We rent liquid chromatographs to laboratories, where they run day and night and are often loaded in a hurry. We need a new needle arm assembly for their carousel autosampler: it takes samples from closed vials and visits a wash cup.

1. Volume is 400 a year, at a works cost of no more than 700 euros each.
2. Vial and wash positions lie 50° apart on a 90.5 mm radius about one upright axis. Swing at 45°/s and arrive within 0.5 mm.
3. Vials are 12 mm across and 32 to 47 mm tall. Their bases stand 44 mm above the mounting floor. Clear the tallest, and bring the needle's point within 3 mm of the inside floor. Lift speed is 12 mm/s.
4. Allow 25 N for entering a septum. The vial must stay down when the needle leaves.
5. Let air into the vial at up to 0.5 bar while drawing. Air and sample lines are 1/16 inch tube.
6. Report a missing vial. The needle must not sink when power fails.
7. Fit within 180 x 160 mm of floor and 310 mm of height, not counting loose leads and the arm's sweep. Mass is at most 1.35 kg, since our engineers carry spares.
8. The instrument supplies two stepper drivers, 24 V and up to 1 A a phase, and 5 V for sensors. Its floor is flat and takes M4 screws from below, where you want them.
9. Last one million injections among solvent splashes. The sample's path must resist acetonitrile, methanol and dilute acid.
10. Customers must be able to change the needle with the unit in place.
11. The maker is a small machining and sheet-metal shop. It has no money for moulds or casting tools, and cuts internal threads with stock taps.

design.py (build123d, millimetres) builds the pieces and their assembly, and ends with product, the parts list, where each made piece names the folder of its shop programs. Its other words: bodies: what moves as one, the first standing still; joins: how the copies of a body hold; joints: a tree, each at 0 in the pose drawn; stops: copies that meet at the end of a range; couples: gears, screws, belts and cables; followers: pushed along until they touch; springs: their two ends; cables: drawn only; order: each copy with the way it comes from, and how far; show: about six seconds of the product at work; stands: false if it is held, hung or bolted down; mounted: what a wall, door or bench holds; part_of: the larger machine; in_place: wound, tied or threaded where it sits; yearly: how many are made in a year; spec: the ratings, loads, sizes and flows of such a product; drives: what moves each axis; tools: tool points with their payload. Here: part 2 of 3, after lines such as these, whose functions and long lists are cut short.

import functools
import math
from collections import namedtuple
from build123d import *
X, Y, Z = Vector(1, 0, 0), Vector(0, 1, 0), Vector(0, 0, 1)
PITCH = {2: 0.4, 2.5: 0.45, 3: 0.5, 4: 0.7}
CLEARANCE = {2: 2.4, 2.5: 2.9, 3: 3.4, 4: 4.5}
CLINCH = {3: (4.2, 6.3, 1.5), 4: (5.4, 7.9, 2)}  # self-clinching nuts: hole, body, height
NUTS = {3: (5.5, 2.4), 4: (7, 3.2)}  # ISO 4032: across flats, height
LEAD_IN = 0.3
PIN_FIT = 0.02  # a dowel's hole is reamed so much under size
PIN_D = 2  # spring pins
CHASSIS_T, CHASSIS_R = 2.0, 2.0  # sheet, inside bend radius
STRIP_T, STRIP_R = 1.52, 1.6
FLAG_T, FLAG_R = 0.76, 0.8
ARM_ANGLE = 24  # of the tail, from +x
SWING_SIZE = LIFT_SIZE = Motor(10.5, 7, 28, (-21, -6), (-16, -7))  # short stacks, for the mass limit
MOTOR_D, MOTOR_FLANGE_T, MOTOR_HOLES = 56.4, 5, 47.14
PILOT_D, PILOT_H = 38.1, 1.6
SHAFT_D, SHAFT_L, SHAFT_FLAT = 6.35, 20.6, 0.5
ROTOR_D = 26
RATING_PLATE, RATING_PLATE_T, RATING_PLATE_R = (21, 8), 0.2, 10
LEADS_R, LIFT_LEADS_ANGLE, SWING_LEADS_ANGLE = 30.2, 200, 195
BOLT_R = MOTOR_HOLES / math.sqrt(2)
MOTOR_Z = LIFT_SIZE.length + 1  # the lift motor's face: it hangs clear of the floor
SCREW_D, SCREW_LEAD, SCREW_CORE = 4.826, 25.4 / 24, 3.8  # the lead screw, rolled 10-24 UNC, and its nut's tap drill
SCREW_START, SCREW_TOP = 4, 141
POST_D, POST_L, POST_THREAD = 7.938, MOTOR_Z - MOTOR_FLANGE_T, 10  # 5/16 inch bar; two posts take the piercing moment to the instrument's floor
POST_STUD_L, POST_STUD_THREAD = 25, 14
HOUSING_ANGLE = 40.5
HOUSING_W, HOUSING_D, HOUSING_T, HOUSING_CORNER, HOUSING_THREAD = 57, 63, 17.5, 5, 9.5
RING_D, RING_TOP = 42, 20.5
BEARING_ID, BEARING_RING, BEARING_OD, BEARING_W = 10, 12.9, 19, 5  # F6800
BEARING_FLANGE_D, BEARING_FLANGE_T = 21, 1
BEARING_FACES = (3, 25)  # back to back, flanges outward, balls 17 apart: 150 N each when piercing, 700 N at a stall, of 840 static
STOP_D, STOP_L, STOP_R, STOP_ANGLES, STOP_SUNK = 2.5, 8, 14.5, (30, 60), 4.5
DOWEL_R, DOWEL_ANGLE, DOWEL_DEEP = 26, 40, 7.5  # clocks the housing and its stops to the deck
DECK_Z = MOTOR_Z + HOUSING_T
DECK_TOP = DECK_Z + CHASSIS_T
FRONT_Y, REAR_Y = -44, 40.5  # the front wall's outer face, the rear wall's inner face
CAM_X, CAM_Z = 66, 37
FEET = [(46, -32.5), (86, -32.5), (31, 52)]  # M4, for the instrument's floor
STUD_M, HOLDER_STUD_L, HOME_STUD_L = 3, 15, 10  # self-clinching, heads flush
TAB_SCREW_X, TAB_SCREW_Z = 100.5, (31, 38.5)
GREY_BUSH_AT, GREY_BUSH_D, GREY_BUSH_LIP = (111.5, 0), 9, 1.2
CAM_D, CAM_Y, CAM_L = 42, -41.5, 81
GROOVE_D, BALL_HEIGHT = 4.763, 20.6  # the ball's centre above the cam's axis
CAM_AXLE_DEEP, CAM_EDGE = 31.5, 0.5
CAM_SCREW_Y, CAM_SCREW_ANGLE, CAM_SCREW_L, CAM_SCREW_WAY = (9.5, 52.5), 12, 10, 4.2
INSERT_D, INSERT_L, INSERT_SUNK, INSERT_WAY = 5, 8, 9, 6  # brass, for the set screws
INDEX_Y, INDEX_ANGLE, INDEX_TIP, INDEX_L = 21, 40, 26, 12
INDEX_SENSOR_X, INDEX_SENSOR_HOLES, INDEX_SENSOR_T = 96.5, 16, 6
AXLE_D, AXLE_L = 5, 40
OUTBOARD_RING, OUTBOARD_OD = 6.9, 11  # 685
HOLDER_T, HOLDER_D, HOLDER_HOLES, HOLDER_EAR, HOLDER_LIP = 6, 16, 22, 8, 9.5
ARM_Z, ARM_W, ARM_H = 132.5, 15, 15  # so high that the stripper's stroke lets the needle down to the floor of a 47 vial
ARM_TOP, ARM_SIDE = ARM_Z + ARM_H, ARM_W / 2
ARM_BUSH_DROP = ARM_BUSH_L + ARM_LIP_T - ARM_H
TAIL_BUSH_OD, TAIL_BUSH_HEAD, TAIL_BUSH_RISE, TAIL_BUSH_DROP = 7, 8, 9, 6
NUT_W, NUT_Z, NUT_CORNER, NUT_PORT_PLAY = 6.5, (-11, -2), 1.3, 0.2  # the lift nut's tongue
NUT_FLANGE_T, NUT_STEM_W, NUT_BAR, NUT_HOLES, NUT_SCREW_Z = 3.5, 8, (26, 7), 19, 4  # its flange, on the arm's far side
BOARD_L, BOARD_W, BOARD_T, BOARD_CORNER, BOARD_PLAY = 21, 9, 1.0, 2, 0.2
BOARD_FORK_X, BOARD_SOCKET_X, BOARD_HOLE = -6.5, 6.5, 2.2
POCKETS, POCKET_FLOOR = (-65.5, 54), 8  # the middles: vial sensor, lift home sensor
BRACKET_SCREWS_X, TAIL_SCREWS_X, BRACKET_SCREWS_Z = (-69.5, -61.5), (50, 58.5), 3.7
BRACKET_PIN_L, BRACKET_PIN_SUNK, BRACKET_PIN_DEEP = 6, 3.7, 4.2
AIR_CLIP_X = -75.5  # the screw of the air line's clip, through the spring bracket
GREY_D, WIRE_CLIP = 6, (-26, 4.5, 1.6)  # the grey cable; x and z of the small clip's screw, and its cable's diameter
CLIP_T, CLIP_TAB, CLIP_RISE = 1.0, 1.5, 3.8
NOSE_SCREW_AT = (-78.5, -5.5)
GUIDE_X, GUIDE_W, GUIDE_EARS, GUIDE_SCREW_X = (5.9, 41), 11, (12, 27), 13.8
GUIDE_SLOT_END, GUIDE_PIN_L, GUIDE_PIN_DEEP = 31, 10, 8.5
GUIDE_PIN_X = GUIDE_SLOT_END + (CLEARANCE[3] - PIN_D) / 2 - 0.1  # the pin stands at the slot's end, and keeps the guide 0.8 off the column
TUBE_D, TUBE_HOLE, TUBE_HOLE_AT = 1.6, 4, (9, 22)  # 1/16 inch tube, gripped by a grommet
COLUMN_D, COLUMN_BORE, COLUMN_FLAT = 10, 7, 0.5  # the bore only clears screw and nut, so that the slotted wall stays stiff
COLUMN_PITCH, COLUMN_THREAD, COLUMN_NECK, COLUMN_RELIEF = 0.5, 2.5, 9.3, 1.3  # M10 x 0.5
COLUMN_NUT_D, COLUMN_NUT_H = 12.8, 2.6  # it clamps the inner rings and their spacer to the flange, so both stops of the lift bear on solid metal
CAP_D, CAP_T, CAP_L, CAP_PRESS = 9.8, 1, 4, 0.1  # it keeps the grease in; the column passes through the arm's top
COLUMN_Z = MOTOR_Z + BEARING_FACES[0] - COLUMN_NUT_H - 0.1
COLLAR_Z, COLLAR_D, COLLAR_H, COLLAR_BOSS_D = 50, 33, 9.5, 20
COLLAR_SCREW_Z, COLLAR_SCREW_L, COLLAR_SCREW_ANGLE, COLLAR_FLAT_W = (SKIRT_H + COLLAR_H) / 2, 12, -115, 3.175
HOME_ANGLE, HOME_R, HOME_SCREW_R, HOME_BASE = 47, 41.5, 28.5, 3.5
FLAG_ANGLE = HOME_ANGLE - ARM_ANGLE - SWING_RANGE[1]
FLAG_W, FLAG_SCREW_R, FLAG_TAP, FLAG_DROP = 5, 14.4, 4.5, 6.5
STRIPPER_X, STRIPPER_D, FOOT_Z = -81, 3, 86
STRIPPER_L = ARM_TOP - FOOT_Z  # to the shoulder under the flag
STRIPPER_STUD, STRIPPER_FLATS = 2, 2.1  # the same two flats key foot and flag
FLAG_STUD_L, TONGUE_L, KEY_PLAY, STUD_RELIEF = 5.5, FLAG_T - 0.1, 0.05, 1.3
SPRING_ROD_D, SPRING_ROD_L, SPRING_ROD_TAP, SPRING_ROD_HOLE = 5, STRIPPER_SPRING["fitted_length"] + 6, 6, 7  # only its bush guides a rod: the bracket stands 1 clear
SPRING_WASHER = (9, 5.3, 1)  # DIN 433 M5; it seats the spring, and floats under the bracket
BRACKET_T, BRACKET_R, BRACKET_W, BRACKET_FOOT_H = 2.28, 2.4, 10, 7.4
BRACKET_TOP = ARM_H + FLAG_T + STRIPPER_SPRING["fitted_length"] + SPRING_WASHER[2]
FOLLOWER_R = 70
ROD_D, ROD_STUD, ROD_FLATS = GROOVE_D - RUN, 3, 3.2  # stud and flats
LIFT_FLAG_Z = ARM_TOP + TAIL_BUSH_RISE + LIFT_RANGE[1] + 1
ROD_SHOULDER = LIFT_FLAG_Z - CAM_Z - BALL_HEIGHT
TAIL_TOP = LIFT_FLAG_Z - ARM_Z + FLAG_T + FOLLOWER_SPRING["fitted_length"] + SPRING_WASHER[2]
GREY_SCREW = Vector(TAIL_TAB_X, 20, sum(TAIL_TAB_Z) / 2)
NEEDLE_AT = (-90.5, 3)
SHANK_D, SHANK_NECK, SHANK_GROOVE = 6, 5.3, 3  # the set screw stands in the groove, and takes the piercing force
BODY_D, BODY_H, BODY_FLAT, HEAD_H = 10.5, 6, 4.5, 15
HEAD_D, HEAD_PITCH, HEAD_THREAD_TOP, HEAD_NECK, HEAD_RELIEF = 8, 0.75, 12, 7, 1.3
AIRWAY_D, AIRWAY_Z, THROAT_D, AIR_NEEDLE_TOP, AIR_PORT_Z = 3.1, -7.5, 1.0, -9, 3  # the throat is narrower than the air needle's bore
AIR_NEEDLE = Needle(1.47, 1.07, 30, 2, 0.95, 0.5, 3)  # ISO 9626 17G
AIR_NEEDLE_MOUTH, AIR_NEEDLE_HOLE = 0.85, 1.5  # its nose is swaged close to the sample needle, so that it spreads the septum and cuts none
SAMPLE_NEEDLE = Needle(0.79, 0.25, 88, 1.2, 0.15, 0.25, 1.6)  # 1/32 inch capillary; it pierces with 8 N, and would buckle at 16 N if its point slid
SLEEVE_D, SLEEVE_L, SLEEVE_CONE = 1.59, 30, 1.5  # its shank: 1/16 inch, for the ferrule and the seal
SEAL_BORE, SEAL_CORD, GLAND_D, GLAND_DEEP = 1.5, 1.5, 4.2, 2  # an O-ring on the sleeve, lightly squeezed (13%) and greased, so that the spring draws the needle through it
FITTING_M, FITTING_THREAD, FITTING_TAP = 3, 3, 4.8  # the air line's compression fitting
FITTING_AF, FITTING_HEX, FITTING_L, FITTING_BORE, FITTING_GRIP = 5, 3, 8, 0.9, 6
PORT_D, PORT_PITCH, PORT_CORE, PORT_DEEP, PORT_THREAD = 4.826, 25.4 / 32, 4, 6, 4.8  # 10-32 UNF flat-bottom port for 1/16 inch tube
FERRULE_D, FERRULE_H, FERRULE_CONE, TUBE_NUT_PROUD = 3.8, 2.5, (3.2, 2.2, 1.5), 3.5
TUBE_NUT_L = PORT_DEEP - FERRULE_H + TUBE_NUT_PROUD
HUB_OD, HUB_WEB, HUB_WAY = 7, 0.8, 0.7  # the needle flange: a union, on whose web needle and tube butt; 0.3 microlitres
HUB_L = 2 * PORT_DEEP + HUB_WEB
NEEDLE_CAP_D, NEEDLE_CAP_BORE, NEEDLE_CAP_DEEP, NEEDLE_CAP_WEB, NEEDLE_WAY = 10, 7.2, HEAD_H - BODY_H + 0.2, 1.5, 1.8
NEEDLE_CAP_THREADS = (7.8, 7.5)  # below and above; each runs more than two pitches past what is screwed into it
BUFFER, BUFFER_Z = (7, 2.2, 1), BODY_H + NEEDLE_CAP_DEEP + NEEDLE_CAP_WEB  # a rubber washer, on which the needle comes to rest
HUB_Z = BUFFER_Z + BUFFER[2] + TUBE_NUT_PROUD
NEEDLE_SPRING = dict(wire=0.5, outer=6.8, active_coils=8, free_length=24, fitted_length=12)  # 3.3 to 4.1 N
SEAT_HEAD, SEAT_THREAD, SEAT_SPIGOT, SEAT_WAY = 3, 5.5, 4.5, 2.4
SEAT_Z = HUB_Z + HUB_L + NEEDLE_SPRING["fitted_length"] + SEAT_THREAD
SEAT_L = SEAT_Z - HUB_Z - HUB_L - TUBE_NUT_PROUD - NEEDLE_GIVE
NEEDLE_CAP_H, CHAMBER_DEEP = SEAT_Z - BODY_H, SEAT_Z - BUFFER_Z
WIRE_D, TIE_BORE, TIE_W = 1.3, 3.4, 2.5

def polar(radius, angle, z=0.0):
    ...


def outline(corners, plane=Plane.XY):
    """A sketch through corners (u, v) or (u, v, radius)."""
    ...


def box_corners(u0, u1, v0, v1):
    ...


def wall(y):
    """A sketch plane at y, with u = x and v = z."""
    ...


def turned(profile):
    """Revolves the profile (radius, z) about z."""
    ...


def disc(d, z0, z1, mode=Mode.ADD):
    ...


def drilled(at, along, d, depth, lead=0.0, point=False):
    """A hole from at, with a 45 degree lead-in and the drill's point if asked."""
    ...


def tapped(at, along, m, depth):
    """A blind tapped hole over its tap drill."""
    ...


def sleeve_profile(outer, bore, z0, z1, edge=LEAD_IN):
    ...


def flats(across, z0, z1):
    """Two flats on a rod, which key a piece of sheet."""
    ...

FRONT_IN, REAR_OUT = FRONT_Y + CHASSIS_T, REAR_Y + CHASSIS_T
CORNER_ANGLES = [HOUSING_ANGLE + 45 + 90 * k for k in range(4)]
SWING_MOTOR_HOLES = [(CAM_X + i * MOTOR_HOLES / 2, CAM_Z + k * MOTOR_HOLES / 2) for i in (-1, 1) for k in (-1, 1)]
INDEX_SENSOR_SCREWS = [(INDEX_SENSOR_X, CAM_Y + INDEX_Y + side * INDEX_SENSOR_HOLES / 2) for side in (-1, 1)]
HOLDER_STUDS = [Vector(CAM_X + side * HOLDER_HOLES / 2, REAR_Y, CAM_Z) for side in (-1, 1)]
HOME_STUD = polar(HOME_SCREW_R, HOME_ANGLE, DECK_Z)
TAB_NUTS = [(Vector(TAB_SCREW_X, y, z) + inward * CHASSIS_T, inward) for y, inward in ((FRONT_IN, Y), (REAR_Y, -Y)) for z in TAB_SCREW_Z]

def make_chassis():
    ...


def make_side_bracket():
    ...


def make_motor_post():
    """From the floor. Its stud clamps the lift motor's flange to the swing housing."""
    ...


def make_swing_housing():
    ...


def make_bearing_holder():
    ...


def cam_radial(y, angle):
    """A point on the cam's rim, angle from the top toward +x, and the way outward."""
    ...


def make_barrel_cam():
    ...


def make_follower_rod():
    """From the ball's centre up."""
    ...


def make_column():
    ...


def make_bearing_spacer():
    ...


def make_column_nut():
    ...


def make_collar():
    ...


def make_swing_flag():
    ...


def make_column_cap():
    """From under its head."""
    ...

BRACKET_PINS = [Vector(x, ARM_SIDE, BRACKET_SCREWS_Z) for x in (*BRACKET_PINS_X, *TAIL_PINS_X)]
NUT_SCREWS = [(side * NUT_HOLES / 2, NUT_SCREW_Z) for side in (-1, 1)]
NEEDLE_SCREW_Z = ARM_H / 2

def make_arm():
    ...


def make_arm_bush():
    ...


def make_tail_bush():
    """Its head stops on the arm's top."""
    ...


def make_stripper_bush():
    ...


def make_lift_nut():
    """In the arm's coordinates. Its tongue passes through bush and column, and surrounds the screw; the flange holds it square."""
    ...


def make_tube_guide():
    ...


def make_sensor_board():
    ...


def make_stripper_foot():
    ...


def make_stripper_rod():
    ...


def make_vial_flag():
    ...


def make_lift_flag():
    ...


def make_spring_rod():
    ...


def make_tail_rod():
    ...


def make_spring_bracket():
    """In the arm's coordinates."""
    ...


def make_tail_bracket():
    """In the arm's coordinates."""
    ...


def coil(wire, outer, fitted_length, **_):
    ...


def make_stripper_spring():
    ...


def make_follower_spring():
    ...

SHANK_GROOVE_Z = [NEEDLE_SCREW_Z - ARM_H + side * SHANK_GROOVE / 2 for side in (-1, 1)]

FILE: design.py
def make_needle_holder():
    shank, neck, crest = SHANK_D / 2 - 0.01, HEAD_NECK / 2, HEAD_D / 2
    low, high = SHANK_GROOVE_Z
    with BuildPart() as holder:
        turned([
            (0, -ARM_H), (shank - LEAD_IN, -ARM_H), (shank, LEAD_IN - ARM_H), (shank, low), (SHANK_NECK / 2, low), (SHANK_NECK / 2, high), (shank, high),
            (shank, 0), (BODY_D / 2, 0), (BODY_D / 2, BODY_H), (neck, BODY_H), (neck, BODY_H + HEAD_RELIEF),
            (crest, BODY_H + HEAD_RELIEF), (crest, HEAD_THREAD_TOP - 0.5), (neck, HEAD_THREAD_TOP),  # M8 x 0.75
            (neck, HEAD_H - LEAD_IN), (neck - LEAD_IN, HEAD_H), (0, HEAD_H),
        ])
        drilled((0, 0, HEAD_H), -Z, AIRWAY_D, HEAD_H - AIRWAY_Z, point=True)  # the point leads the sample needle into the throat
        drilled((0, 0, -ARM_H), Z, THROAT_D, ARM_H)
        drilled((0, 0, -ARM_H), Z, AIR_NEEDLE_HOLE, ARM_H + AIR_NEEDLE_TOP)  # the air needle butts on this floor
        drilled((0, 0, HEAD_H), -Z, GLAND_D, GLAND_DEEP, LEAD_IN)
        extrude(outline(box_corners(-BODY_D, BODY_D, BODY_FLAT, BODY_D)), BODY_H, dir=Z, mode=Mode.SUBTRACT)  # the air fitting's seat
        tapped((0, BODY_FLAT, AIR_PORT_Z), -Y, FITTING_M, FITTING_TAP)
    return holder.part


def make_needle_cap():
    """Below, it keeps the seal in the holder's gland; above, it guides the sample needle's hub and spring."""
    top = (0, 0, NEEDLE_CAP_H)
    with BuildPart() as cap:
        turned(sleeve_profile(NEEDLE_CAP_D, NEEDLE_WAY, 0, NEEDLE_CAP_H))  # knurled at its foot
        drilled((0, 0, 0), Z, NEEDLE_CAP_BORE, NEEDLE_CAP_DEEP)
        drilled(top, -Z, NEEDLE_CAP_BORE, CHAMBER_DEEP)
        for at, way, depth in zip(((0, 0, 0), top), (Z, -Z), NEEDLE_CAP_THREADS):  # M8 x 0.75
            drilled(at, way, HEAD_D, depth)
    return cap.part


def make_spring_seat():
    """From under its knurled head. The spigot ends the sample needle's travel and takes its piercing force, and the hole takes the tube's side pull."""
    way, spigot, neck, crest, head = SEAT_WAY / 2, SEAT_SPIGOT / 2, HEAD_NECK / 2, HEAD_D / 2, NEEDLE_CAP_D / 2
    with BuildPart() as seat:
        turned([
            (way, -SEAT_L), (spigot - LEAD_IN, -SEAT_L), (spigot, LEAD_IN - SEAT_L), (spigot, -SEAT_THREAD), (neck, -SEAT_THREAD),
            (crest, 0.5 - SEAT_THREAD), (crest, -HEAD_RELIEF), (neck, -HEAD_RELIEF), (neck, 0),  # M8 x 0.75
            (head, 0), (head, SEAT_HEAD - LEAD_IN), (head - LEAD_IN, SEAT_HEAD), (way + 1, SEAT_HEAD), (way, SEAT_HEAD - 1),
        ])
    return seat.part


def make_needle_flange():
    """The needle's ferrule seals in the lower port and the tube's in the upper, so the sample meets only 316, PEEK and FEP."""
    with BuildPart() as hub:
        turned(sleeve_profile(HUB_OD, HUB_WAY, 0, HUB_L, 0.2))
        for z, way in ((0, Z), (HUB_L, -Z)):
            drilled((0, 0, z), way, PORT_CORE, PORT_DEEP)
            drilled((0, 0, z), way, PORT_D, PORT_THREAD)
    return hub.part


def make_needle_spring():
    with BuildPart() as spring:
        coil(**NEEDLE_SPRING)
    return spring.part


# ---- Bought parts

def make_air_needle():
    """From the nose up."""
    outer, bore, length, cone, tip, port, port_z = AIR_NEEDLE
    with BuildPart() as needle:
        turned([(AIR_NEEDLE_MOUTH / 2, 0), (tip / 2, 0), (outer / 2, cone), (outer / 2, length), (bore / 2, length), (bore / 2, cone)])
        drilled((0, 0, port_z), Y, port, outer)
    return needle.part


def make_sample_needle():
    """From the point up."""
    outer, bore, length, cone, tip, port, port_z = SAMPLE_NEEDLE
    sleeve, floor = length - SLEEVE_L, port_z - port
    with BuildPart() as needle:
        turned([
            (0, 0), (tip / 2, 0), (outer / 2, cone), (outer / 2, sleeve - SLEEVE_CONE), (SLEEVE_D / 2, sleeve), (SLEEVE_D / 2, length), (bore / 2, length), (bore / 2, floor), (0, floor),
        ])
        drilled((0, 0, port_z), Y, port, outer)
    return needle.part


def make_air_fitting():
    """From the face that seals on the holder; its knurled nut grips the tube."""
    nut = FITTING_AF / 2 - 0.1
    with BuildPart() as fitting:
        with BuildSketch():
            RegularPolygon(FITTING_AF / 2, 6, major_radius=False)
        extrude(amount=FITTING_HEX)
        turned([*shank_corners(FITTING_M, FITTING_THREAD), (FITTING_M / 2, FITTING_HEX), (nut, FITTING_HEX), (nut, FITTING_L, 0.5), (0, FITTING_L)])
        drilled((0, 0, FITTING_L), -Z, TUBE_D, FITTING_GRIP)
        drilled((0, 0, FITTING_L), -Z, FITTING_BORE, FITTING_L + FITTING_THREAD)
    return fitting.part


def make_ferrule():
    root, tip, high = FERRULE_CONE
    with BuildPart() as ferrule:
        turned([(TUBE_D / 2, 0), (FERRULE_D / 2, 0), (FERRULE_D / 2, FERRULE_H), (root / 2, FERRULE_H), (tip / 2, FERRULE_H + high), (TUBE_D / 2, FERRULE_H + high)])
    return ferrule.part


def make_tube_nut():
    """Its cone closes the ferrule on the tube."""
    (root, tip, high), bore, crest = FERRULE_CONE, TUBE_D / 2 + 0.05, PORT_D / 2
    with BuildPart() as nut:
        turned([(root / 2, 0), (crest - 0.4, 0), (crest, 0.4), (crest, TUBE_NUT_L), (bore, TUBE_NUT_L), (bore, high), (tip / 2, high)])
        flats(PORT_CORE, TUBE_NUT_L - 3, TUBE_NUT_L)
    return nut.part


def make_ring(outer, bore, length):
    """A bearing's ring, an insert or a washer."""
    with BuildPart() as ring:
        turned(box_corners(bore / 2, outer / 2, 0, length))
    return ring.part


def make_o_ring(bore, cord):
    with BuildPart() as ring:
        Torus((bore + cord) / 2, cord / 2)
    return ring.part


def make_flanged_ring():
    bore, seat, flange = BEARING_RING / 2 + 0.05, BEARING_OD / 2, BEARING_FLANGE_D / 2
    with BuildPart() as ring:
        turned([(bore, 0), (flange, 0), (flange, BEARING_FLANGE_T), (seat, BEARING_FLANGE_T), (seat, BEARING_W), (bore, BEARING_W)])
    return ring.part


def make_motor_front(size):
    with BuildPart() as bell:
        with BuildSketch():
            RectangleRounded(MOTOR_D + 0.2, MOTOR_D + 0.2, 3)
            with GridLocations(MOTOR_HOLES, MOTOR_HOLES, 2, 2):
                Circle(CLEARANCE[4] / 2, mode=Mode.SUBTRACT)
        extrude(amount=-MOTOR_FLANGE_T)
        disc(MOTOR_D, -size.front, -MOTOR_FLANGE_T)
        disc(PILOT_D - 0.05, 0, PILOT_H)
        disc(14, 0, PILOT_H, Mode.SUBTRACT)
        disc(MOTOR_D - 5, -size.front, size.rotor[1] + 0.05, Mode.SUBTRACT)
        disc(SHAFT_D + 0.05, -size.front, 0, Mode.SUBTRACT)
    return bell.part


def make_motor_stator(size):
    with BuildPart() as stack:
        with BuildSketch(Plane.XY.offset(-size.front)):
            Circle(MOTOR_D / 2 - 0.2)
            Circle(ROTOR_D / 2 + 0.2, mode=Mode.SUBTRACT)
            with PolarLocations(19, 8):
                RectangleRounded(9, 8, 2, mode=Mode.SUBTRACT)
        extrude(amount=-size.stack)
    return stack.part


def make_motor_rear(size):
    top, back = -size.front - size.stack, -size.length
    with BuildPart() as bell:
        disc(MOTOR_D, back, top)
        fillet(bell.edges().sort_by(Axis.Z)[0], 1.5)
        disc(MOTOR_D - 5, size.rotor[0] - 0.05, top, Mode.SUBTRACT)
        disc(SHAFT_D + 0.05, back, top, Mode.SUBTRACT)
        disc(10, back, back + 1, Mode.SUBTRACT)
        with Locations((0, 0, back)), PolarLocations(23, 4, 45):  # over the tie bolts
            Cylinder(2, 2, mode=Mode.SUBTRACT)
        with BuildSketch(Plane.XY.offset(back)), Locations((0, -RATING_PLATE_R)):
            RectangleRounded(*RATING_PLATE, 1)
        extrude(amount=-RATING_PLATE_T)
    return bell.part


def make_motor_grommet(size):
    low, high = size.leads
    with BuildPart() as grommet:
        extrude(outline([(27, -3.5), (LEADS_R + 2, -3, 1), (LEADS_R + 2, 3, 1), (27, 3.5)], Plane.XY.offset(low)), high - low, dir=Z)
        disc(MOTOR_D, low, high, Mode.SUBTRACT)
    return grommet.part


def rotor(size, shaft_l):
    disc(ROTOR_D, *size.rotor)
    disc(SHAFT_D, 0.5 - size.length, shaft_l)


def make_swing_rotor():
    with BuildPart() as part:
        rotor(SWING_SIZE, SHAFT_L)
        chamfer(part.edges().sort_by(Axis.Z)[-1], 0.6)
        extrude(outline(box_corners(-4, 4, 5, SHAFT_L), wall(SHAFT_FLAT - SHAFT_D / 2)), 1, dir=-Y, mode=Mode.SUBTRACT)
    return part.part


def make_lift_rotor():
    with BuildPart() as part:
        rotor(LIFT_SIZE, SCREW_START)
        disc(SCREW_D, SCREW_START, SCREW_TOP - MOTOR_Z)
        chamfer(part.edges().sort_by(Axis.Z)[-1], 0.5)
    return part.part


def make_home_sensor():
    """x is the distance from the column's axis."""
    with BuildPart() as sensor:
        extrude(outline([(25, -4.5, 1), (58, -4.5), (58, 4.5), (25, 4.5, 1)]), HOME_BASE, dir=Z)
        for x0, x1, high in ((33, HOME_R - 2.5, 10), (HOME_R + 2.5, 50, 10), (50, 58, 7.5)):
            extrude(outline(box_corners(x0, x1, -4.5, 4.5)), high, dir=Z)
        chamfer(sensor.edges().group_by(Axis.Z)[-1], 0.6)
        extrude(outline(box_corners(53.5, 58, -3.5, 3.5), Plane.XY.offset(2.5)), 3.5, dir=Z, mode=Mode.SUBTRACT)  # header
        drilled((HOME_SCREW_R, 0, 0), Z, CLEARANCE[3], HOME_BASE)
        with Locations((HOME_R, 0, -0.75)):  # locating peg
            Cylinder(1, 1.5)
    return sensor.part


def make_home_plug():
    with BuildPart() as plug:
        extrude(outline(box_corners(58, 64, -4.7, 4.7), Plane.XY.offset(1.5)), 5.5, dir=Z)
        extrude(outline(box_corners(53.5, 58, -3.52, 3.52), Plane.XY.offset(2.5)), 3.5, dir=Z)
        with Locations((61.5, 0, 7)), GridLocations(0, 2.5, 1, 3):
            Box(2.5, 1.2, 1.6, mode=Mode.SUBTRACT)
    return plug.part


def make_index_sensor():
    """From the middle between its holes; the fork points to -x."""
    with BuildPart() as sensor:
        with BuildSketch():
            RectangleRounded(7, INDEX_SENSOR_HOLES + 6, 1)
            with Locations((-5.5, 0)), GridLocations(0, 8, 1, 2):
                Rectangle(6, 4)
            with GridLocations(0, INDEX_SENSOR_HOLES, 1, 2):
                Circle(CLEARANCE[2] / 2, mode=Mode.SUBTRACT)
        extrude(amount=-INDEX_SENSOR_T)
    return sensor.part


def make_board_fork():
    with BuildPart() as fork:
        extrude(outline([(-3, 0), (3, 0), (3, 5), (1.5, 5), (1.5, 1.2), (-1.5, 1.2), (-1.5, 5), (-3, 5)], wall(-2)), 4, dir=Y)
    return fork.part


def make_board_socket():
    """JST SH, side entry; the mouth faces +y."""
    with BuildPart() as socket:
        extrude(outline(box_corners(-2.5, 2.5, -0.75, 3.5)), 2.9, dir=Z)
        extrude(outline(box_corners(-2, 2, 0.5, 2.5), wall(3.5)), 3, dir=-Y, mode=Mode.SUBTRACT)
    return socket.part


def make_board_plug():
    with BuildPart() as plug:
        extrude(outline(box_corners(-2.02, 2.02, 0.5, 2.5), wall(0.5)), 5, dir=Y)
    return plug.part


def make_plug(ways, length, high):
    """A crimp housing of 2.54 pitch; the wires enter at x = 0."""
    wide = ways * 2.54 + 0.6
    with BuildPart() as plug:
        Box(length, wide, high, align=(Align.MIN, Align.CENTER, Align.MIN))
        chamfer(plug.edges().group_by(Axis.X)[-1], 0.4)
        with Locations((length, 0, high / 2)):
            with Locations(*[(0, 2.54 * (k - (ways - 1) / 2)) for k in range(ways)]):
                Box(8, 1.2, 1.2, mode=Mode.SUBTRACT)
        extrude(outline([(length - 5, high), (length - 1, high), (length - 4, high + 0.9), (length - 5, high + 0.9)], wall(1.5 - wide / 2)), wide - 3, dir=Y)  # locking ramp and key
    return plug.part


def make_cable_tie(bore):
    """Round z; the head stands on +x."""
    with BuildPart() as tie:
        with BuildSketch():
            Circle(bore / 2 + 0.8)
            with Locations((bore / 2 + 2, 0)):
                RectangleRounded(3.4, 4.2, 0.6)
            Circle(bore / 2, mode=Mode.SUBTRACT)
        extrude(amount=TIE_W / 2, both=True)
    return tie.part


def clip_loop(cable):
    """The cable's place in a P-clip: out from the arm's side, and up from the screw."""
    return cable / 2 + CLIP_T + 0.3, CLIP_RISE + cable / 2


def make_clip(cable):
    """On the face y = 0, the screw at the origin, the cable along x."""
    with BuildPart() as clip:
        with BuildSketch(Plane.YZ):
            add(outline(box_corners(0, CLIP_TAB, -3, CLIP_RISE + 1)))
            with Locations(clip_loop(cable)):
                Circle(cable / 2 + CLIP_T)
                Circle(cable / 2, mode=Mode.SUBTRACT)
        extrude(amount=3, both=True)
        drilled((0, 0, 0), Y, CLEARANCE[2.5], CLIP_TAB)
    return clip.part


def make_grommet(bore, hole, sheet, lip):
    """The sheet lies between its two lips, from z = 0 up."""
    waist, rim = hole / 2, hole / 2 + lip
    with BuildPart() as grommet:
        turned([
            (bore / 2, -lip), (rim, -lip, lip / 2), (rim, 0), (waist, 0), (waist, sheet), (rim, sheet), (rim, sheet + lip, lip / 2), (bore / 2, sheet + lip),
        ])
    return grommet.part


def hex_socket(key, top, deep):
    with BuildSketch(Plane.XY.offset(top)) as socket:
        RegularPolygon(key / 2, 6, major_radius=False)
    extrude(socket.sketch, deep, dir=-Z, mode=Mode.SUBTRACT)


def shank_corners(m, length):
    return [(0, -length), (0.38 * m, -length), (m / 2, 0.12 * m - length), (m / 2, 0)]


@functools.cache
def make_cap_screw(m, length):
    head, key = {2: (3.8, 1.5), 2.5: (4.5, 2), 3: (5.5, 2.5), 4: (7, 3)}[m]
    with BuildPart() as screw:
        turned([*shank_corners(m, length), (head / 2, 0), (head / 2, 0.9 * m), (head / 2 - 0.1 * m, m), (0, m)])
        hex_socket(key, m, 0.55 * m)
    return screw.part


@functools.cache
def make_pan_screw(m, length):
    head, high = {2.5: (5, 2.1), 3: (5.6, 2.4)}[m]
    with BuildPart() as screw:
        turned([*shank_corners(m, length), (head / 2, 0), (head / 2, high, high / 2), (0, high)])
        with Locations((0, 0, high)), PolarLocations(0, 2, angular_range=180):
            Box(head / 2, 0.2 * m, high, mode=Mode.SUBTRACT)
    return screw.part


@functools.cache
def make_set_screw(m, length):
    with BuildPart() as screw:
        turned([*shank_corners(m, length), (0, 0)])
        hex_socket(m / 2, 0, 0.39 * length)
    return screw.part


@functools.cache
def make_dowel(d, length):
    with BuildPart() as pin:
        turned(sleeve_profile(d, 0, 0, length, d / 10))
    return pin.part


def make_spring_pin(length):
    """As it sits in its hole."""
    with BuildPart() as pin:
        turned(sleeve_profile(PIN_D + 2 * PIN_FIT, 0.6 * PIN_D, 0, length, PIN_D / 10))
        extrude(outline(box_corners(0, PIN_D, -0.1, 0.1)), length, dir=Z, mode=Mode.SUBTRACT)
    return pin.part


@functools.cache
def make_nut(m, insert=0.0):
    """`insert` is the height of a lock nut's collar."""
    flats, high = NUTS[m]
    with BuildPart() as nut:
        with BuildSketch():
            RegularPolygon(flats / 2, 6, major_radius=False)
            Circle(m / 2, mode=Mode.SUBTRACT)
        extrude(amount=high)
        if insert:
            turned([(m / 2, high), (0.47 * flats, high), (0.4 * flats, high + insert), (m / 2, high + insert)])
    return nut.part


@functools.cache
def make_clinch_nut(m):
    hole, body, high = CLINCH[m]
    with BuildPart() as nut:
        turned([(m / 2, -0.9), (hole / 2, -0.9), (hole / 2, 0), (body / 2, 0), (body / 2, high), (m / 2, high)])
    return nut.part


@functools.cache
def make_stud(length):
    with BuildPart() as stud:
        turned([(0, 0), (STUD_M / 2, 0), (STUD_M / 2, length - 0.12 * STUD_M), (0.38 * STUD_M, length), (0, length)])
    return stud.part


# ---- Places

COLUMN = Rot(0, 0, ARM_ANGLE)
ARM = COLUMN * Pos(0, 0, ARM_Z)
HEAD = ARM * Pos(*NEEDLE_AT, ARM_H)
STRIPPER = COLUMN * Pos(STRIPPER_X, 0, 0)
FOLLOWER = COLUMN * Pos(FOLLOWER_R, 0, 0)
LIFT_MOTOR = Location((0, 0, MOTOR_Z), (0, 0, HOUSING_ANGLE))
SWING_MOTOR = Location((CAM_X, FRONT_Y, CAM_Z), (-90, 0, 0))
CAM = Pos(CAM_X, CAM_Y, CAM_Z)
OUTBOARD = Location((CAM_X, REAR_OUT, CAM_Z), (-90, 0, 0))
HOME_SENSOR = Location((0, 0, DECK_TOP), (0, 0, HOME_ANGLE))
BOARDS = [ARM * Pos(x, 0, POCKET_FLOOR) for x in POCKETS]
GREY_CLIP = ARM * Plane(GREY_SCREW, x_dir=-Y, z_dir=-Z).location  # the cable comes in square to the arm
SMALL_CLIP = ARM * Pos(WIRE_CLIP[0], ARM_SIDE, WIRE_CLIP[1])
AIR_CLIP = ARM * Plane((AIR_CLIP_X, ARM_SIDE + BRACKET_T, BRACKET_SCREWS_Z), x_dir=Z, z_dir=-X).location
BEARINGS = [Location((0, 0, MOTOR_Z + z), (turn, 0, 0)) for z, turn in zip(BEARING_FACES, (0, 180))]
GREY_STOPS = (DECK_Z - GREY_BUSH_LIP - TIE_W / 2, DECK_TOP + GREY_BUSH_LIP + TIE_W / 2)  # a tie on each side of the grommet takes the loop's pull
PORTS = [HEAD * Location((0, 0, HUB_Z + PORT_DEEP + z), (turn, 0, 0)) for z, turn in ((0, 180), (HUB_WEB, 0))]  # their floors: the needle's, the tube's
NEEDLE_TIP, AIR_NEEDLE_TIP = HUB_Z + PORT_DEEP - SAMPLE_NEEDLE.length, AIR_NEEDLE_TOP - AIR_NEEDLE.length  # from the arm's top
SPRING_Z, TAIL_SPRING_Z = ARM_TOP + FLAG_T, LIFT_FLAG_Z + FLAG_T
SPRING_WASHERS = [ARM * Pos(x, 0, top - SPRING_WASHER[2]) for x, top in ((STRIPPER_X, BRACKET_TOP), (FOLLOWER_R, TAIL_TOP))]
ALONG, ACROSS = polar(1, ARM_ANGLE), polar(1, ARM_ANGLE + 90)


def facing(at, out):
    """A place at `at` with its z along `out`."""
    return Plane(at, z_dir=out).location


def spot(place, x=0.0, y=0.0, z=0.0):
    return (place * Pos(x, y, z)).position


def on_cam(y, radius):
    """A place in a set screw's hole."""
    out = cam_radial(y, CAM_SCREW_ANGLE)[1]
    return CAM * facing(Y * y + out * radius, out)


def in_clip(clip, cable, along, aside=0.0):
    out, up = clip_loop(cable)
    return spot(clip, along, out + aside, up)


def socket_mouth(board, out=0.0):
    return spot(board, BOARD_SOCKET_X, 5.5 + out, BOARD_T + 1.5)


# ---- Harness: each lead's way, and the points of it that carry a tie

MOTOR_PLUG, SENSOR_PLUG = (6, 13, 5), (5, 10, 6.5)  # ways, length, height
MOTOR_PLUGS = [Location((114, -149.5, 0), (0, 0, -65)), Location((146.5, -114.5, 0), (0, 0, -40))]
SENSOR_PLUGS = [Location((125, -84, 0), (0, 0, 10)), Location((84.5, -93, 0), (0, 0, 150)), Location((42.5, -100, 0), (0, 0, -110))]


def into(plug, high, run=6):
    return [spot(plug, -run, 0, high / 2 + 0.3), spot(plug, 0, 0, high / 2)]


def out_of_motor(motor, size, angle, run):
    return [spot(motor, *polar(LEADS_R, angle, size.leads[0])), spot(motor, *polar(LEADS_R + 0.3, angle, size.leads[0] - run))]


LIFT_LEAD = [
    *out_of_motor(LIFT_MOTOR, LIFT_SIZE, LIFT_LEADS_ANGLE - HOUSING_ANGLE, 3), (-26.5, -19, 4), (-20, -29.5, 3.5), (-9, -42, 3), (2.5, -63.5, 3), (11.5, -85, 3), (21.5, -101, 6),
    (38, -111.5, 11), (53, -111, 5), (73, -105.5, 3), (90, -102, 3), (101, -105, 3), (104, -116, 3), (102.5, -128, 3), (105.5, -138.5, 3), *into(MOTOR_PLUGS[0], MOTOR_PLUG[2], 4),
]
SWING_LEAD = [
    *out_of_motor(SWING_MOTOR, SWING_SIZE, SWING_LEADS_ANGLE, 3), (35.5, -73, 36), (35, -76, 23), (35, -82, 12), (39.5, -91, 11), (45.5, -104.5, 11), (55, -114.5, 9), (67, -119, 3),
    (84, -114.5, 3.5), (99, -108.5, 8), (114, -105.5, 4), (125.5, -107.5, 3), (135, -108.5, 3), *into(MOTOR_PLUGS[1], MOTOR_PLUG[2], 4),
]
HOME_LEAD = [
    spot(HOME_SENSOR, 61.5, 0, 1.5), spot(HOME_SENSOR, 61.7, 0, -3), (46, 49, 36), (58, 53.5, 31), (76, 53.5, 31), (94, 49.5, 33), (105, 48, 42), (106.5, 44, 52), (105.5, 34, 54),
    (105, 23.5, 52.5), (102, 5, 54), (98.5, -12, 58), (95, -26.5, 63), (92, -42, 69), (88.5, -56.5, 69), (89.5, -73.5, 64), (99, -80.5, 43), (110, -85, 20), *into(SENSOR_PLUGS[0], SENSOR_PLUG[2], 7),
]
INDEX_LEAD = [
    (98, CAM_Y + INDEX_Y + 11, 43), (98.7, -5, 42.5), (101.5, 4, 41), (107, 12.5, 43), (110, 13.5, 50), (106, 9, 58), (99, -2, 60), (94, -15, 61), (89.5, -33, 67), (86.5, -44, 70), (82.5, -58.5, 70),
    (81, -76, 69), (78.5, -89, 57), (82, -96, 36), (89, -97.5, 20), (93, -97.5, 9), *into(SENSOR_PLUGS[1], SENSOR_PLUG[2], 5),
]

ARM_LEAD = [(*GREY_BUSH_AT, 37), (111.5, -2, 27), (109, -16, 7), (101, -48, 2), (72, -68, 2), (52, -77, 2), *into(SENSOR_PLUGS[2], SENSOR_PLUG[2], 10)]
GREY_LOOP = [(110.5, 7.5, 74), (108, 24, 90), (102, 43.5, 100.5), (92, 62.5, 109), (76.5, 76.5, 118), (56.5, 79, 129), (42, 66, 139.5)]
AIR_LOOP_Y, AIR_LOOP_R, AIR_LOOP_STEP = 21, 8, 1.7  # three quarters of a turn, from the fitting down into the clip
AIR_LOOP = [spot(HEAD, AIR_LOOP_STEP * k, AIR_LOOP_Y - NEEDLE_AT[1], AIR_PORT_Z + AIR_LOOP_R) - (Z * AIR_LOOP_R).rotate(Axis((0, 0, 0), ALONG), 45 * k) for k in range(7)]
TIES = [(LIFT_LEAD, (3, 8, 15)), (SWING_LEAD, (5, 12)), (HOME_LEAD, (7, 10, 12, 14, 15, 17)), (INDEX_LEAD, (4, 11, 14))]


def headings(way):
    points = [Vector(p) for p in way]
    steps = [(b - a).normalized() for a, b in zip(points, points[1:])]
    return points, [steps[0], *[(a + b).normalized() for a, b in zip(steps, steps[1:])], steps[-1]]


def tie_place(way, k):
    points, ways = headings(way)
    up = Z if abs(ways[k].Z) < 0.7 else X
    return Plane(points[k], x_dir=up - ways[k] * up.dot(ways[k]), z_dir=ways[k]).location


def cable(d, finish, way, bodies="frame"):
    points, ways = headings(way)
    names = [bodies] * len(points) if isinstance(bodies, str) else bodies
    return {"d": d, "finish": finish, "through": [list(row) for row in zip(names, points, ways)]}


def twisted(way, colours):
    """Single wires laid round one way."""
    points, ways = headings(way)
    sides = [Plane(points[0], z_dir=ways[0]).x_dir]
    for heading, a, b in zip(ways[1:], points, points[1:]):
        side = (sides[-1] - heading * sides[-1].dot(heading)).normalized()
        sides.append(side.rotate(Axis((0, 0, 0), heading), 4 * (b - a).length))
    radius = WIRE_D / 2 / math.sin(math.pi / len(colours))
    return [
        {"d": WIRE_D, "finish": f"{colour} plastic", "through": [["frame", p + s.rotate(Axis((0, 0, 0), h), 360 * k / len(colours)) * radius, h] for p, h, s in zip(points, ways, sides)]}
        for k, colour in enumerate(colours)
    ]


if __name__ == "__main__":
    cable_tie, stop_tie, lock_nut = make_cable_tie(TIE_BORE), make_cable_tie(GREY_D), make_nut(3, insert=1.6)
    insert, dowel = make_ring(INSERT_D, 4, -INSERT_L), make_dowel(STOP_D, STOP_L)
    outer_ring, inner_ring = make_flanged_ring(), make_ring(BEARING_RING, BEARING_ID, BEARING_W)
    sensor_board, board_fork, board_socket, board_plug = make_sensor_board(), make_board_fork(), make_board_socket(), make_board_plug()
    motor_post, spring_washer, bracket_pin = make_motor_post(), make_ring(*SPRING_WASHER), make_spring_pin(BRACKET_PIN_L)
    ferrule, tube_nut, small_clip = make_ferrule(), make_tube_nut(), make_clip(WIRE_CLIP[2])
    motor_plug, sensor_plug, m4_screw = make_plug(*MOTOR_PLUG), make_plug(*SENSOR_PLUG), make_cap_screw(4, 12)
    flag = COLUMN * Location((0, 0, COLLAR_Z + COLLAR_H), (0, 0, FLAG_ANGLE))
    index_at, index_out = cam_radial(INDEX_Y, INDEX_ANGLE)
    assembly = Compound(children=[
        Location() * make_chassis(),  # Chassis-1
        Location() * make_side_bracket(),  # Side bracket-1
        *[Pos(x, y, CHASSIS_T) * make_clinch_nut(4) for x, y in FEET],  # Clinch nut M4
        *[facing(at, inward) * make_clinch_nut(3) for at, inward in TAB_NUTS],  # Clinch nut M3
        *[facing(at, Y) * make_stud(HOLDER_STUD_L) for at in HOLDER_STUDS],  # Holder stud
        Pos(HOME_STUD) * make_stud(HOME_STUD_L),  # Sensor stud-1
        LIFT_MOTOR * make_motor_front(LIFT_SIZE),  # Lift motor front-1
        LIFT_MOTOR * make_motor_stator(LIFT_SIZE),  # Lift motor stator-1
        LIFT_MOTOR * make_motor_rear(LIFT_SIZE),  # Lift motor rear-1
        LIFT_MOTOR * Rot(0, 0, LIFT_LEADS_ANGLE - HOUSING_ANGLE) * make_motor_grommet(LIFT_SIZE),  # Lift motor grommet-1
        LIFT_MOTOR * make_lift_rotor(),  # Lift rotor-1
        SWING_MOTOR * make_motor_front(SWING_SIZE),  # Swing motor front-1
        SWING_MOTOR * make_motor_stator(SWING_SIZE),  # Swing motor stator-1
        SWING_MOTOR * make_motor_rear(SWING_SIZE),  # Swing motor rear-1
        SWING_MOTOR * Rot(0, 0, SWING_LEADS_ANGLE) * make_motor_grommet(SWING_SIZE),  # Swing motor grommet-1
        SWING_MOTOR * Rot(0, 0, CAM_SCREW_ANGLE) * make_swing_rotor(),  # Swing rotor-1
        LIFT_MOTOR * make_swing_housing(),  # Swing housing-1
        *[place * outer_ring for place in BEARINGS],  # Swing bearing outer ring
        *[place * inner_ring for place in BEARINGS],  # Swing bearing inner ring
        *[LIFT_MOTOR * Pos(polar(STOP_R, angle, RING_TOP - STOP_SUNK)) * dowel for angle in STOP_ANGLES],  # Stop pin
        LIFT_MOTOR * Pos(polar(DOWEL_R, DOWEL_ANGLE, HOUSING_T + CHASSIS_T - STOP_L)) * dowel,  # Housing dowel-1
        BEARINGS[0] * Pos(0, 0, BEARING_W) * make_bearing_spacer(),  # Bearing spacer-1
        BEARINGS[0] * Pos(0, 0, -COLUMN_NUT_H) * make_column_nut(),  # Column nut-1
        *[Pos(polar(BOLT_R, angle)) * motor_post for angle in CORNER_ANGLES[1::2]],  # Motor post
        CAM * make_barrel_cam(),  # Barrel cam-1
        *[on_cam(y, CAM_D / 2 - INSERT_SUNK) * insert for y in CAM_SCREW_Y],  # Insert M4
        CAM * facing(Y * (CAM_L - CAM_AXLE_DEEP), Y) * make_dowel(AXLE_D, AXLE_L),  # Cam axle-1
        CAM * facing(Y * INDEX_Y + index_out * (INDEX_TIP - INDEX_L), index_out) * make_spring_pin(INDEX_L),  # Index pin-1
        OUTBOARD * make_bearing_holder(),  # Bearing holder-1
        OUTBOARD * make_ring(OUTBOARD_OD, OUTBOARD_RING + 0.1, BEARING_W),  # Cam bearing outer ring-1
        OUTBOARD * make_ring(OUTBOARD_RING, AXLE_D, BEARING_W),  # Cam bearing inner ring-1
        COLUMN * Pos(0, 0, COLUMN_Z) * make_column(),  # Column-1
        COLUMN * Pos(0, 0, COLLAR_Z) * make_collar(),  # Collar-1
        flag * make_swing_flag(),  # Swing flag-1
        COLUMN * Pos(0, 0, ARM_TOP - CAP_T) * make_column_cap(),  # Column cap-1
        FOLLOWER * Pos(0, 0, CAM_Z + BALL_HEIGHT) * make_follower_rod(),  # Follower rod-1
        FOLLOWER * Pos(0, 0, LIFT_FLAG_Z) * make_lift_flag(),  # Lift flag-1
        FOLLOWER * Pos(0, 0, TAIL_SPRING_Z) * make_tail_rod(),  # Tail rod-1
        FOLLOWER * Pos(0, 0, TAIL_SPRING_Z) * make_follower_spring(),  # Follower spring-1
        *[facing(at + Y * (CHASSIS_T + HOLDER_T), Y) * lock_nut for at in HOLDER_STUDS],  # Lock nut M3
        ARM * make_arm(),  # Arm-1
        ARM * Pos(0, 0, -ARM_BUSH_DROP) * make_arm_bush(),  # Arm bush-1
        ARM * Pos(FOLLOWER_R, 0, -TAIL_BUSH_DROP) * make_tail_bush(),  # Tail bush-1
        ARM * Pos(STRIPPER_X, 0, 0) * make_stripper_bush(),  # Stripper bush-1
        ARM * make_lift_nut(),  # Lift nut-1
        ARM * make_tail_bracket(),  # Tail bracket-1
        ARM * Pos(0, 0, ARM_H) * make_tube_guide(),  # Tube guide-1
        ARM * Pos(GUIDE_PIN_X, 0, ARM_H - GUIDE_PIN_DEEP) * make_spring_pin(GUIDE_PIN_L),  # Guide pin-1
        *[place * sensor_board for place in BOARDS],  # Sensor board
        *[place * Pos(BOARD_FORK_X, 0, BOARD_T) * board_fork for place in BOARDS],  # Board fork
        *[place * Pos(BOARD_SOCKET_X, 0, BOARD_T) * board_socket for place in BOARDS],  # Board socket
        *[place * Pos(BOARD_SOCKET_X, 0, BOARD_T) * board_plug for place in BOARDS],  # Board plug
        STRIPPER * Pos(0, 0, FOOT_Z) * make_stripper_rod(),  # Stripper rod-1
        STRIPPER * Pos(0, 0, FOOT_Z) * make_stripper_foot(),  # Stripper foot-1
        STRIPPER * Pos(0, 0, ARM_TOP) * make_vial_flag(),  # Vial flag-1
        STRIPPER * Pos(0, 0, SPRING_Z) * make_spring_rod(),  # Spring rod-1
        STRIPPER * Pos(0, 0, SPRING_Z) * make_stripper_spring(),  # Stripper spring-1
        ARM * make_spring_bracket(),  # Spring bracket-1
        *[place * spring_washer for place in SPRING_WASHERS],  # Spring washer
        *[ARM * facing(at - Y * BRACKET_PIN_SUNK, Y) * bracket_pin for at in BRACKET_PINS],  # Bracket pin
        HEAD * make_needle_holder(),  # Needle holder-1
        HEAD * Pos(0, 0, AIR_NEEDLE_TIP) * make_air_needle(),  # Air needle-1
        HEAD * Location((0, BODY_FLAT, AIR_PORT_Z), (-90, 0, 0)) * make_air_fitting(),  # Air fitting-1
        HEAD * Pos(0, 0, NEEDLE_TIP) * make_sample_needle(),  # Sample needle-1
        HEAD * Pos(0, 0, HUB_Z) * make_needle_flange(),  # Needle flange-1
        *[port * ferrule for port in PORTS],  # Ferrule
        *[port * Pos(0, 0, FERRULE_H) * tube_nut for port in PORTS],  # Tube nut
        HEAD * Pos(0, 0, HUB_Z + HUB_L) * make_needle_spring(),  # Needle spring-1
        HEAD * Pos(0, 0, SEAT_Z) * make_spring_seat(),  # Spring seat-1
        HEAD * Pos(0, 0, HEAD_H - GLAND_DEEP + SEAL_CORD / 2) * make_o_ring(SEAL_BORE, SEAL_CORD),  # Needle seal-1
        HEAD * Pos(0, 0, BUFFER_Z) * make_ring(*BUFFER),  # Needle buffer-1
        HEAD * Pos(0, 0, BODY_H) * make_needle_cap(),  # Needle cap-1
        HOME_SENSOR * make_home_sensor(),  # Home sensor-1
        HOME_SENSOR * make_home_plug(),  # Home sensor plug-1
        Pos(INDEX_SENSOR_X, CAM_Y + INDEX_Y, DECK_Z) * make_index_sensor(),  # Index sensor-1
        Pos(*GREY_BUSH_AT, DECK_Z) * make_grommet(GREY_D, GREY_BUSH_D, CHASSIS_T, GREY_BUSH_LIP),  # Cable grommet-1
        ARM * Pos(0, 0, ARM_H) * facing((GUIDE_X[1], *TUBE_HOLE_AT), -X) * make_grommet(TUBE_D, TUBE_HOLE, STRIP_T, 0.8),  # Tube grommet-1
        GREY_CLIP * make_clip(GREY_D),  # Large clip-1
        *[place * small_clip for place in (SMALL_CLIP, AIR_CLIP)],  # Small clip
        *[place * motor_plug for place in MOTOR_PLUGS],  # Motor plug
        *[place * sensor_plug for place in SENSOR_PLUGS],  # Sensor plug
        *[tie_place(way, k) * cable_tie for way, spots in TIES for k in spots],  # Cable tie
        *[Location((*GREY_BUSH_AT, z), (0, 0, -70)) * stop_tie for z in GREY_STOPS],  # Stop tie
        *[facing((x, FRONT_Y - MOTOR_FLANGE_T, z), -Y) * m4_screw for x, z in SWING_MOTOR_HOLES],  # Cap screw M4x12
        *[facing((x, FRONT_IN, z), Y) * make_nut(4) for x, z in SWING_MOTOR_HOLES],  # Nut M4
        *[Pos(polar(BOLT_R, angle, DECK_TOP)) * m4_screw for angle in CORNER_ANGLES[::2]],  # Cap screw M4x12
        *[ARM * facing((x, ARM_SIDE + NUT_FLANGE_T, z), Y) * make_cap_screw(3, 10) for x, z in NUT_SCREWS],  # Cap screw M3x10
        *[facing((TAB_SCREW_X, y, z), out) * make_pan_screw(3, 6) for y, out in ((FRONT_Y, -Y), (REAR_OUT, Y)) for z in TAB_SCREW_Z],  # Pan screw M3x6
        HOME_SENSOR * Pos(HOME_SCREW_R, 0, HOME_BASE) * make_nut(STUD_M),  # Nut M3-1
        ARM * Pos(GUIDE_SCREW_X, 0, ARM_H + STRIP_T) * make_cap_screw(3, 6),  # Cap screw M3x6-1
        *[facing((x, y, DECK_Z - INDEX_SENSOR_T), -Z) * make_cap_screw(2, 8) for x, y in INDEX_SENSOR_SCREWS],  # Cap screw M2x8
        *[ARM * facing((x, ARM_SIDE + BRACKET_T, BRACKET_SCREWS_Z), Y) * make_pan_screw(2.5, 6) for x in (*BRACKET_SCREWS_X, *TAIL_SCREWS_X)],  # Pan screw M2.5x6
        *[clip * facing((0, CLIP_TAB, 0), Y) * make_pan_screw(2.5, 6) for clip in (GREY_CLIP, SMALL_CLIP)],  # Pan screw M2.5x6
        AIR_CLIP * facing((0, CLIP_TAB, 0), Y) * make_pan_screw(2.5, 8),  # Pan screw M2.5x8-1
        *[place * Pos(0, 0, BOARD_T) * make_cap_screw(2, 4) for place in BOARDS],  # Cap screw M2x4
        flag * Pos(FLAG_SCREW_R, 0, FLAG_T) * make_cap_screw(2, 4),  # Cap screw M2x4-3
        ARM * Pos(*NOSE_SCREW_AT, ARM_H) * make_cap_screw(2, 4),  # Cap screw M2x4-4
        *[on_cam(y, seat + CAM_SCREW_L) * make_set_screw(4, CAM_SCREW_L) for y, seat in zip(CAM_SCREW_Y, (SHAFT_D / 2 - SHAFT_FLAT, AXLE_D / 2))],  # Set screw M4x10
        COLUMN * facing(polar(COLUMN_D / 2 - COLUMN_FLAT + COLLAR_SCREW_L, COLLAR_SCREW_ANGLE, COLLAR_Z + COLLAR_SCREW_Z), polar(1, COLLAR_SCREW_ANGLE)) * make_set_screw(3, COLLAR_SCREW_L),  # Set screw M3x12-1
        ARM * facing((NEEDLE_AT[0] - SHANK_NECK / 2 - 4, NEEDLE_AT[1], NEEDLE_SCREW_Z), -X) * make_set_screw(3, 4),  # Set screw M3x4-1
    ])


def copies(piece, *numbers):
    return [f"{piece}-{n}" for n in numbers]


def one(*pieces):
    return [f"{piece}-1" for piece in pieces]


def put(names, way=None, travel=20):
    return {"put": names} if way is None else {"put": names, "from": way, "travel": travel}


def swung_in(bracket, top, travel):
    """A bracket comes down over its rod with its foot tilted out, and swings in over the flag's finger; then its pins are pressed home."""
    return {**put(one(bracket), Z, travel), "turn": {"at": spot(ARM, 0, -5, top), "axis": ALONG, "angle": 2.5}}


def made(name, material, finish, **more):
    return {name: {"folder": name.lower().replace(" ", "_"), "material": material, "finish": finish, **more}}


def bought(name, sold_as, finish, grams, material=None, **more):
    return {name: {"bought": sold_as, "finish": finish, "grams": grams, **({"material": material} if material else {}), **more}}


def thread(male, d, pitch, z0, z1):
    return [{"male": male, "d": d, "pitch": pitch, "from": [0, 0, z0], "to": [0, 0, z1]}]


def stepper(axis, sold_as, grams, **rotor_words):
    front, stator, rear, rotor_grams = grams
    return {
        **bought(f"{axis} motor front", sold_as, "aluminium", front), **bought(f"{axis} motor stator", sold_as, "dark grey paint", stator),
        **bought(f"{axis} motor rear", sold_as, "aluminium", rear), **bought(f"{axis} motor grommet", sold_as, "white plastic", 1),
        **bought(f"{axis} rotor", sold_as, "steel", rotor_grams, **rotor_words),
    }


def motor_parts(axis):
    return one(f"{axis} motor front", f"{axis} motor stator", f"{axis} motor rear", f"{axis} motor grommet", f"{axis} rotor")


ALUMINIUM, ALUMINIUM_SHEET, BRONZE = "aluminium 6061-T6", "aluminium 5052-H32", "phosphor bronze"
STAINLESS_BAR, STAINLESS_SHEET, STAINLESS_HARD = "stainless steel 303", "stainless steel 304", "stainless steel 420"
BLACK = "black anodised"
SWING_BEARING, BEARING_STEEL = "flanged ball bearing F6800ZZ, 10 x 19 x 5", "bearing steel 100Cr6"
FITTING_END = BODY_FLAT + FITTING_L
TUBE_GRIP = Vector(GUIDE_X[1], TUBE_HOLE_AT[0], ARM_H + TUBE_HOLE_AT[1])
TIE_COUNT = sum(len(spots) for _, spots in TIES)
CAM_SCREW_OUT = cam_radial(0, CAM_SCREW_ANGLE)[1]

product = {
    "name": "Autosampler needle arm assembly",
    "yearly": 400,
    "part_of": "carousel HPLC autosampler",
    "stands": False,  # screwed to the instrument by the chassis' three feet and the two posts under the column
    "mounted": ["Chassis-1", *copies("Motor post", 1, 2)],
    "pieces": {
        **made("Chassis", ALUMINIUM_SHEET, "aluminium"),
        **made("Side bracket", ALUMINIUM_SHEET, "aluminium"),
        **made("Swing housing", ALUMINIUM, "aluminium"),
        **made("Bearing holder", ALUMINIUM, "aluminium"),
        **made("Barrel cam", "acetal (POM)", "#111111 plastic"),
        **made("Follower rod", STAINLESS_HARD, "stainless steel", threads=thread(True, ROD_STUD, PITCH[ROD_STUD], ROD_SHOULDER + TONGUE_L + STUD_RELIEF, ROD_SHOULDER + FLAG_STUD_L)),
        **made("Column", STAINLESS_HARD, "stainless steel", threads=thread(True, COLUMN_D, COLUMN_PITCH, 0, COLUMN_THREAD)),
        **made("Column nut", STAINLESS_BAR, "stainless steel", threads=thread(False, COLUMN_D, COLUMN_PITCH, 0, COLUMN_NUT_H)),
        **made("Bearing spacer", ALUMINIUM, "aluminium"),
        **made("Motor post", STAINLESS_BAR, "stainless steel", threads=[
            *thread(False, 4, PITCH[4], 0, POST_THREAD), *thread(True, 4, PITCH[4], POST_L + POST_STUD_L - POST_STUD_THREAD, POST_L + POST_STUD_L),
        ]),
        **made("Collar", ALUMINIUM, BLACK),
        **made("Swing flag", "steel DC01", "blackened steel"),
        **made("Column cap", "acetal (POM)", "#111111 plastic"),
        **made("Tube guide", STAINLESS_SHEET, "stainless steel"),
        **made("Arm", ALUMINIUM, BLACK),
        **made("Arm bush", BRONZE, "tin"),
        **made("Tail bush", BRONZE, "bronze"),
        **made("Stripper bush", BRONZE, "bronze"),
        **made("Lift nut", BRONZE, "bronze", threads=thread(False, SCREW_D, SCREW_LEAD, *NUT_Z)),
        **made("Lift flag", "steel DC01", "blackened steel"),
        **made("Tail rod", STAINLESS_BAR, "stainless steel", threads=thread(False, ROD_STUD, PITCH[ROD_STUD], 0, SPRING_ROD_TAP)),
        **made("Follower spring", "spring steel", "blackened steel"),
        **made("Tail bracket", STAINLESS_SHEET, "stainless steel"),
        **made("Sensor board", "FR4", "black plastic"),
        **made("Stripper rod", STAINLESS_BAR, "stainless steel", threads=thread(True, STRIPPER_STUD, PITCH[STRIPPER_STUD], STRIPPER_L + TONGUE_L + STUD_RELIEF, STRIPPER_L + FLAG_STUD_L)),
        **made("Stripper foot", STAINLESS_SHEET, "stainless steel"),
        **made("Vial flag", "steel DC01", "blackened steel"),
        **made("Spring rod", STAINLESS_BAR, "stainless steel", threads=thread(False, STRIPPER_STUD, PITCH[STRIPPER_STUD], 0, SPRING_ROD_TAP)),
        **made("Stripper spring", "spring steel", "blackened steel"),
        **made("Spring bracket", STAINLESS_SHEET, "stainless steel"),
        **made("Needle holder", STAINLESS_BAR, "stainless steel", threads=thread(True, HEAD_D, HEAD_PITCH, BODY_H + HEAD_RELIEF, HEAD_THREAD_TOP)),
        **made("Needle cap", ALUMINIUM, BLACK, threads=[
            *thread(False, HEAD_D, HEAD_PITCH, 0, NEEDLE_CAP_THREADS[0]), *thread(False, HEAD_D, HEAD_PITCH, NEEDLE_CAP_H, NEEDLE_CAP_H - NEEDLE_CAP_THREADS[1]),
        ]),
        **made("Spring seat", STAINLESS_BAR, "stainless steel", threads=thread(True, HEAD_D, HEAD_PITCH, -HEAD_RELIEF, -SEAT_THREAD)),
        **made("Needle flange", "stainless steel 316", "stainless steel", threads=[
            *thread(False, PORT_D, PORT_PITCH, 0, PORT_THREAD), *thread(False, PORT_D, PORT_PITCH, HUB_L, HUB_L - PORT_THREAD),
        ]),
        **made("Needle spring", STAINLESS_SHEET, "stainless steel"),
        **stepper(
            "Lift", "stepper motor NEMA 23 round, short, 1.8 deg, 24 V 1 A, 0.25 N m, with rolled 10-24 UNC lead screw shaft cut to length", (55, 98, 42, 62),
            threads=thread(True, SCREW_D, SCREW_LEAD, SCREW_START, SCREW_TOP - MOTOR_Z),
        ),
        **stepper("Swing", "stepper motor NEMA 23 round, short, 1.8 deg, 24 V 1 A, 0.25 N m, 6.35 shaft with flat", (55, 98, 42, 54)),
        **bought("Air needle", "needle ISO 9626 17G x 30, swaged cone nose, side vent", "stainless steel", 0.18, STAINLESS_SHEET),
        **bought("Sample needle", "sample needle 1/32 inch x 0.25 x 88, hard drawn, closed cone point, side port, welded 1/16 inch sleeve", "stainless steel", 0.67, "stainless steel 316"),
        **bought("Air fitting", "compression fitting M3 for 1/16 inch tube, with face seal", "stainless steel", 1.2, STAINLESS_BAR, threads=thread(True, FITTING_M, PITCH[FITTING_M], 0, -FITTING_THREAD)),
        **bought("Ferrule", "flat-bottom ferrule for 1/16 inch tube, PEEK", "#c8b48c plastic", 0.04),
        **bought("Tube nut", "headless fitting 10-32 UNF for 1/16 inch tube, PEEK", "#c8b48c plastic", 0.2, threads=thread(True, PORT_D, PORT_PITCH, 0, TUBE_NUT_L - 3)),
        "Needle seal": {"bought": f"ORING {SEAL_BORE}x{SEAL_CORD}", "material": "rubber FKM"},
        **bought("Needle buffer", "rubber washer 2.2 x 7 x 1", "black rubber", 0.06, "rubber FKM"),
        **bought("Spring washer", "plain nylon washer DIN 433 5.3 x 9 x 1", "#e4e6e0 plastic", 0.05, "PA6"),
        **bought("Home sensor", "slotted photo-interrupter 5 V, 5 mm gap, with header", "black plastic", 2),
        **bought("Home sensor plug", "plug 3-way 2.5 mm, keyed", "white plastic", 0.4, "PA6"),
        **bought("Index sensor", "slotted photo-interrupter 5 V, 4 mm gap, side mount, with leads", "black plastic", 2),
        **bought("Board fork", "slotted photo-interrupter 5 V, 3 mm gap, surface mount", "black plastic", 0.1),
        **bought("Board socket", "socket JST SH 3-way, side entry", "#26282e plastic", 0.08),
        **bought("Board plug", "plug JST SH 3-way, keyed", "white plastic", 0.05, "PA6"),
        **bought("Motor plug", "plug 6-way 2.54 mm, 3 A, keyed", "white plastic", 1.2, "PA6"),
        **bought("Sensor plug", "plug 5-way 2.54 mm, keyed", "#1463d8 plastic", 1, "PA6"),
        **bought("Cable tie", "cable tie 2.5 mm", "#e4e6e0 plastic", 0.1, "PA6"),
        **bought("Stop tie", "cable tie 2.5 mm, round a 6 mm cable", "#e4e6e0 plastic", 0.1, "PA6"),
        **bought("Cable grommet", "grommet for 6 mm cable, 9 mm hole", "#c9cbc6 rubber", 0.3, "rubber"),
        **bought("Tube grommet", "grommet for 1.6 mm tube, 4 mm hole", "#c9cbc6 rubber", 0.1, "rubber"),
        **bought("Large clip", "P-clip 6 mm", "#e4e6e0 plastic", 0.3, "PA6"),
        **bought("Small clip", "P-clip 1.6 mm", "#e4e6e0 plastic", 0.2, "PA6"),
        **bought("Swing bearing outer ring", SWING_BEARING, "steel", 4.2, BEARING_STEEL),
        **bought("Swing bearing inner ring", SWING_BEARING, "steel", 1.9, BEARING_STEEL),
        **{f"Cam bearing {ring} ring": {"bought": "BEARING 685"} for ring in ("outer", "inner")},
        "Cam axle": {"bought": f"ISO2338 {AXLE_D}x{AXLE_L}"},
        **bought("Stop pin", f"hardened dowel ISO 8734 {STOP_D} x {STOP_L}", "steel", 0.3, BEARING_STEEL),
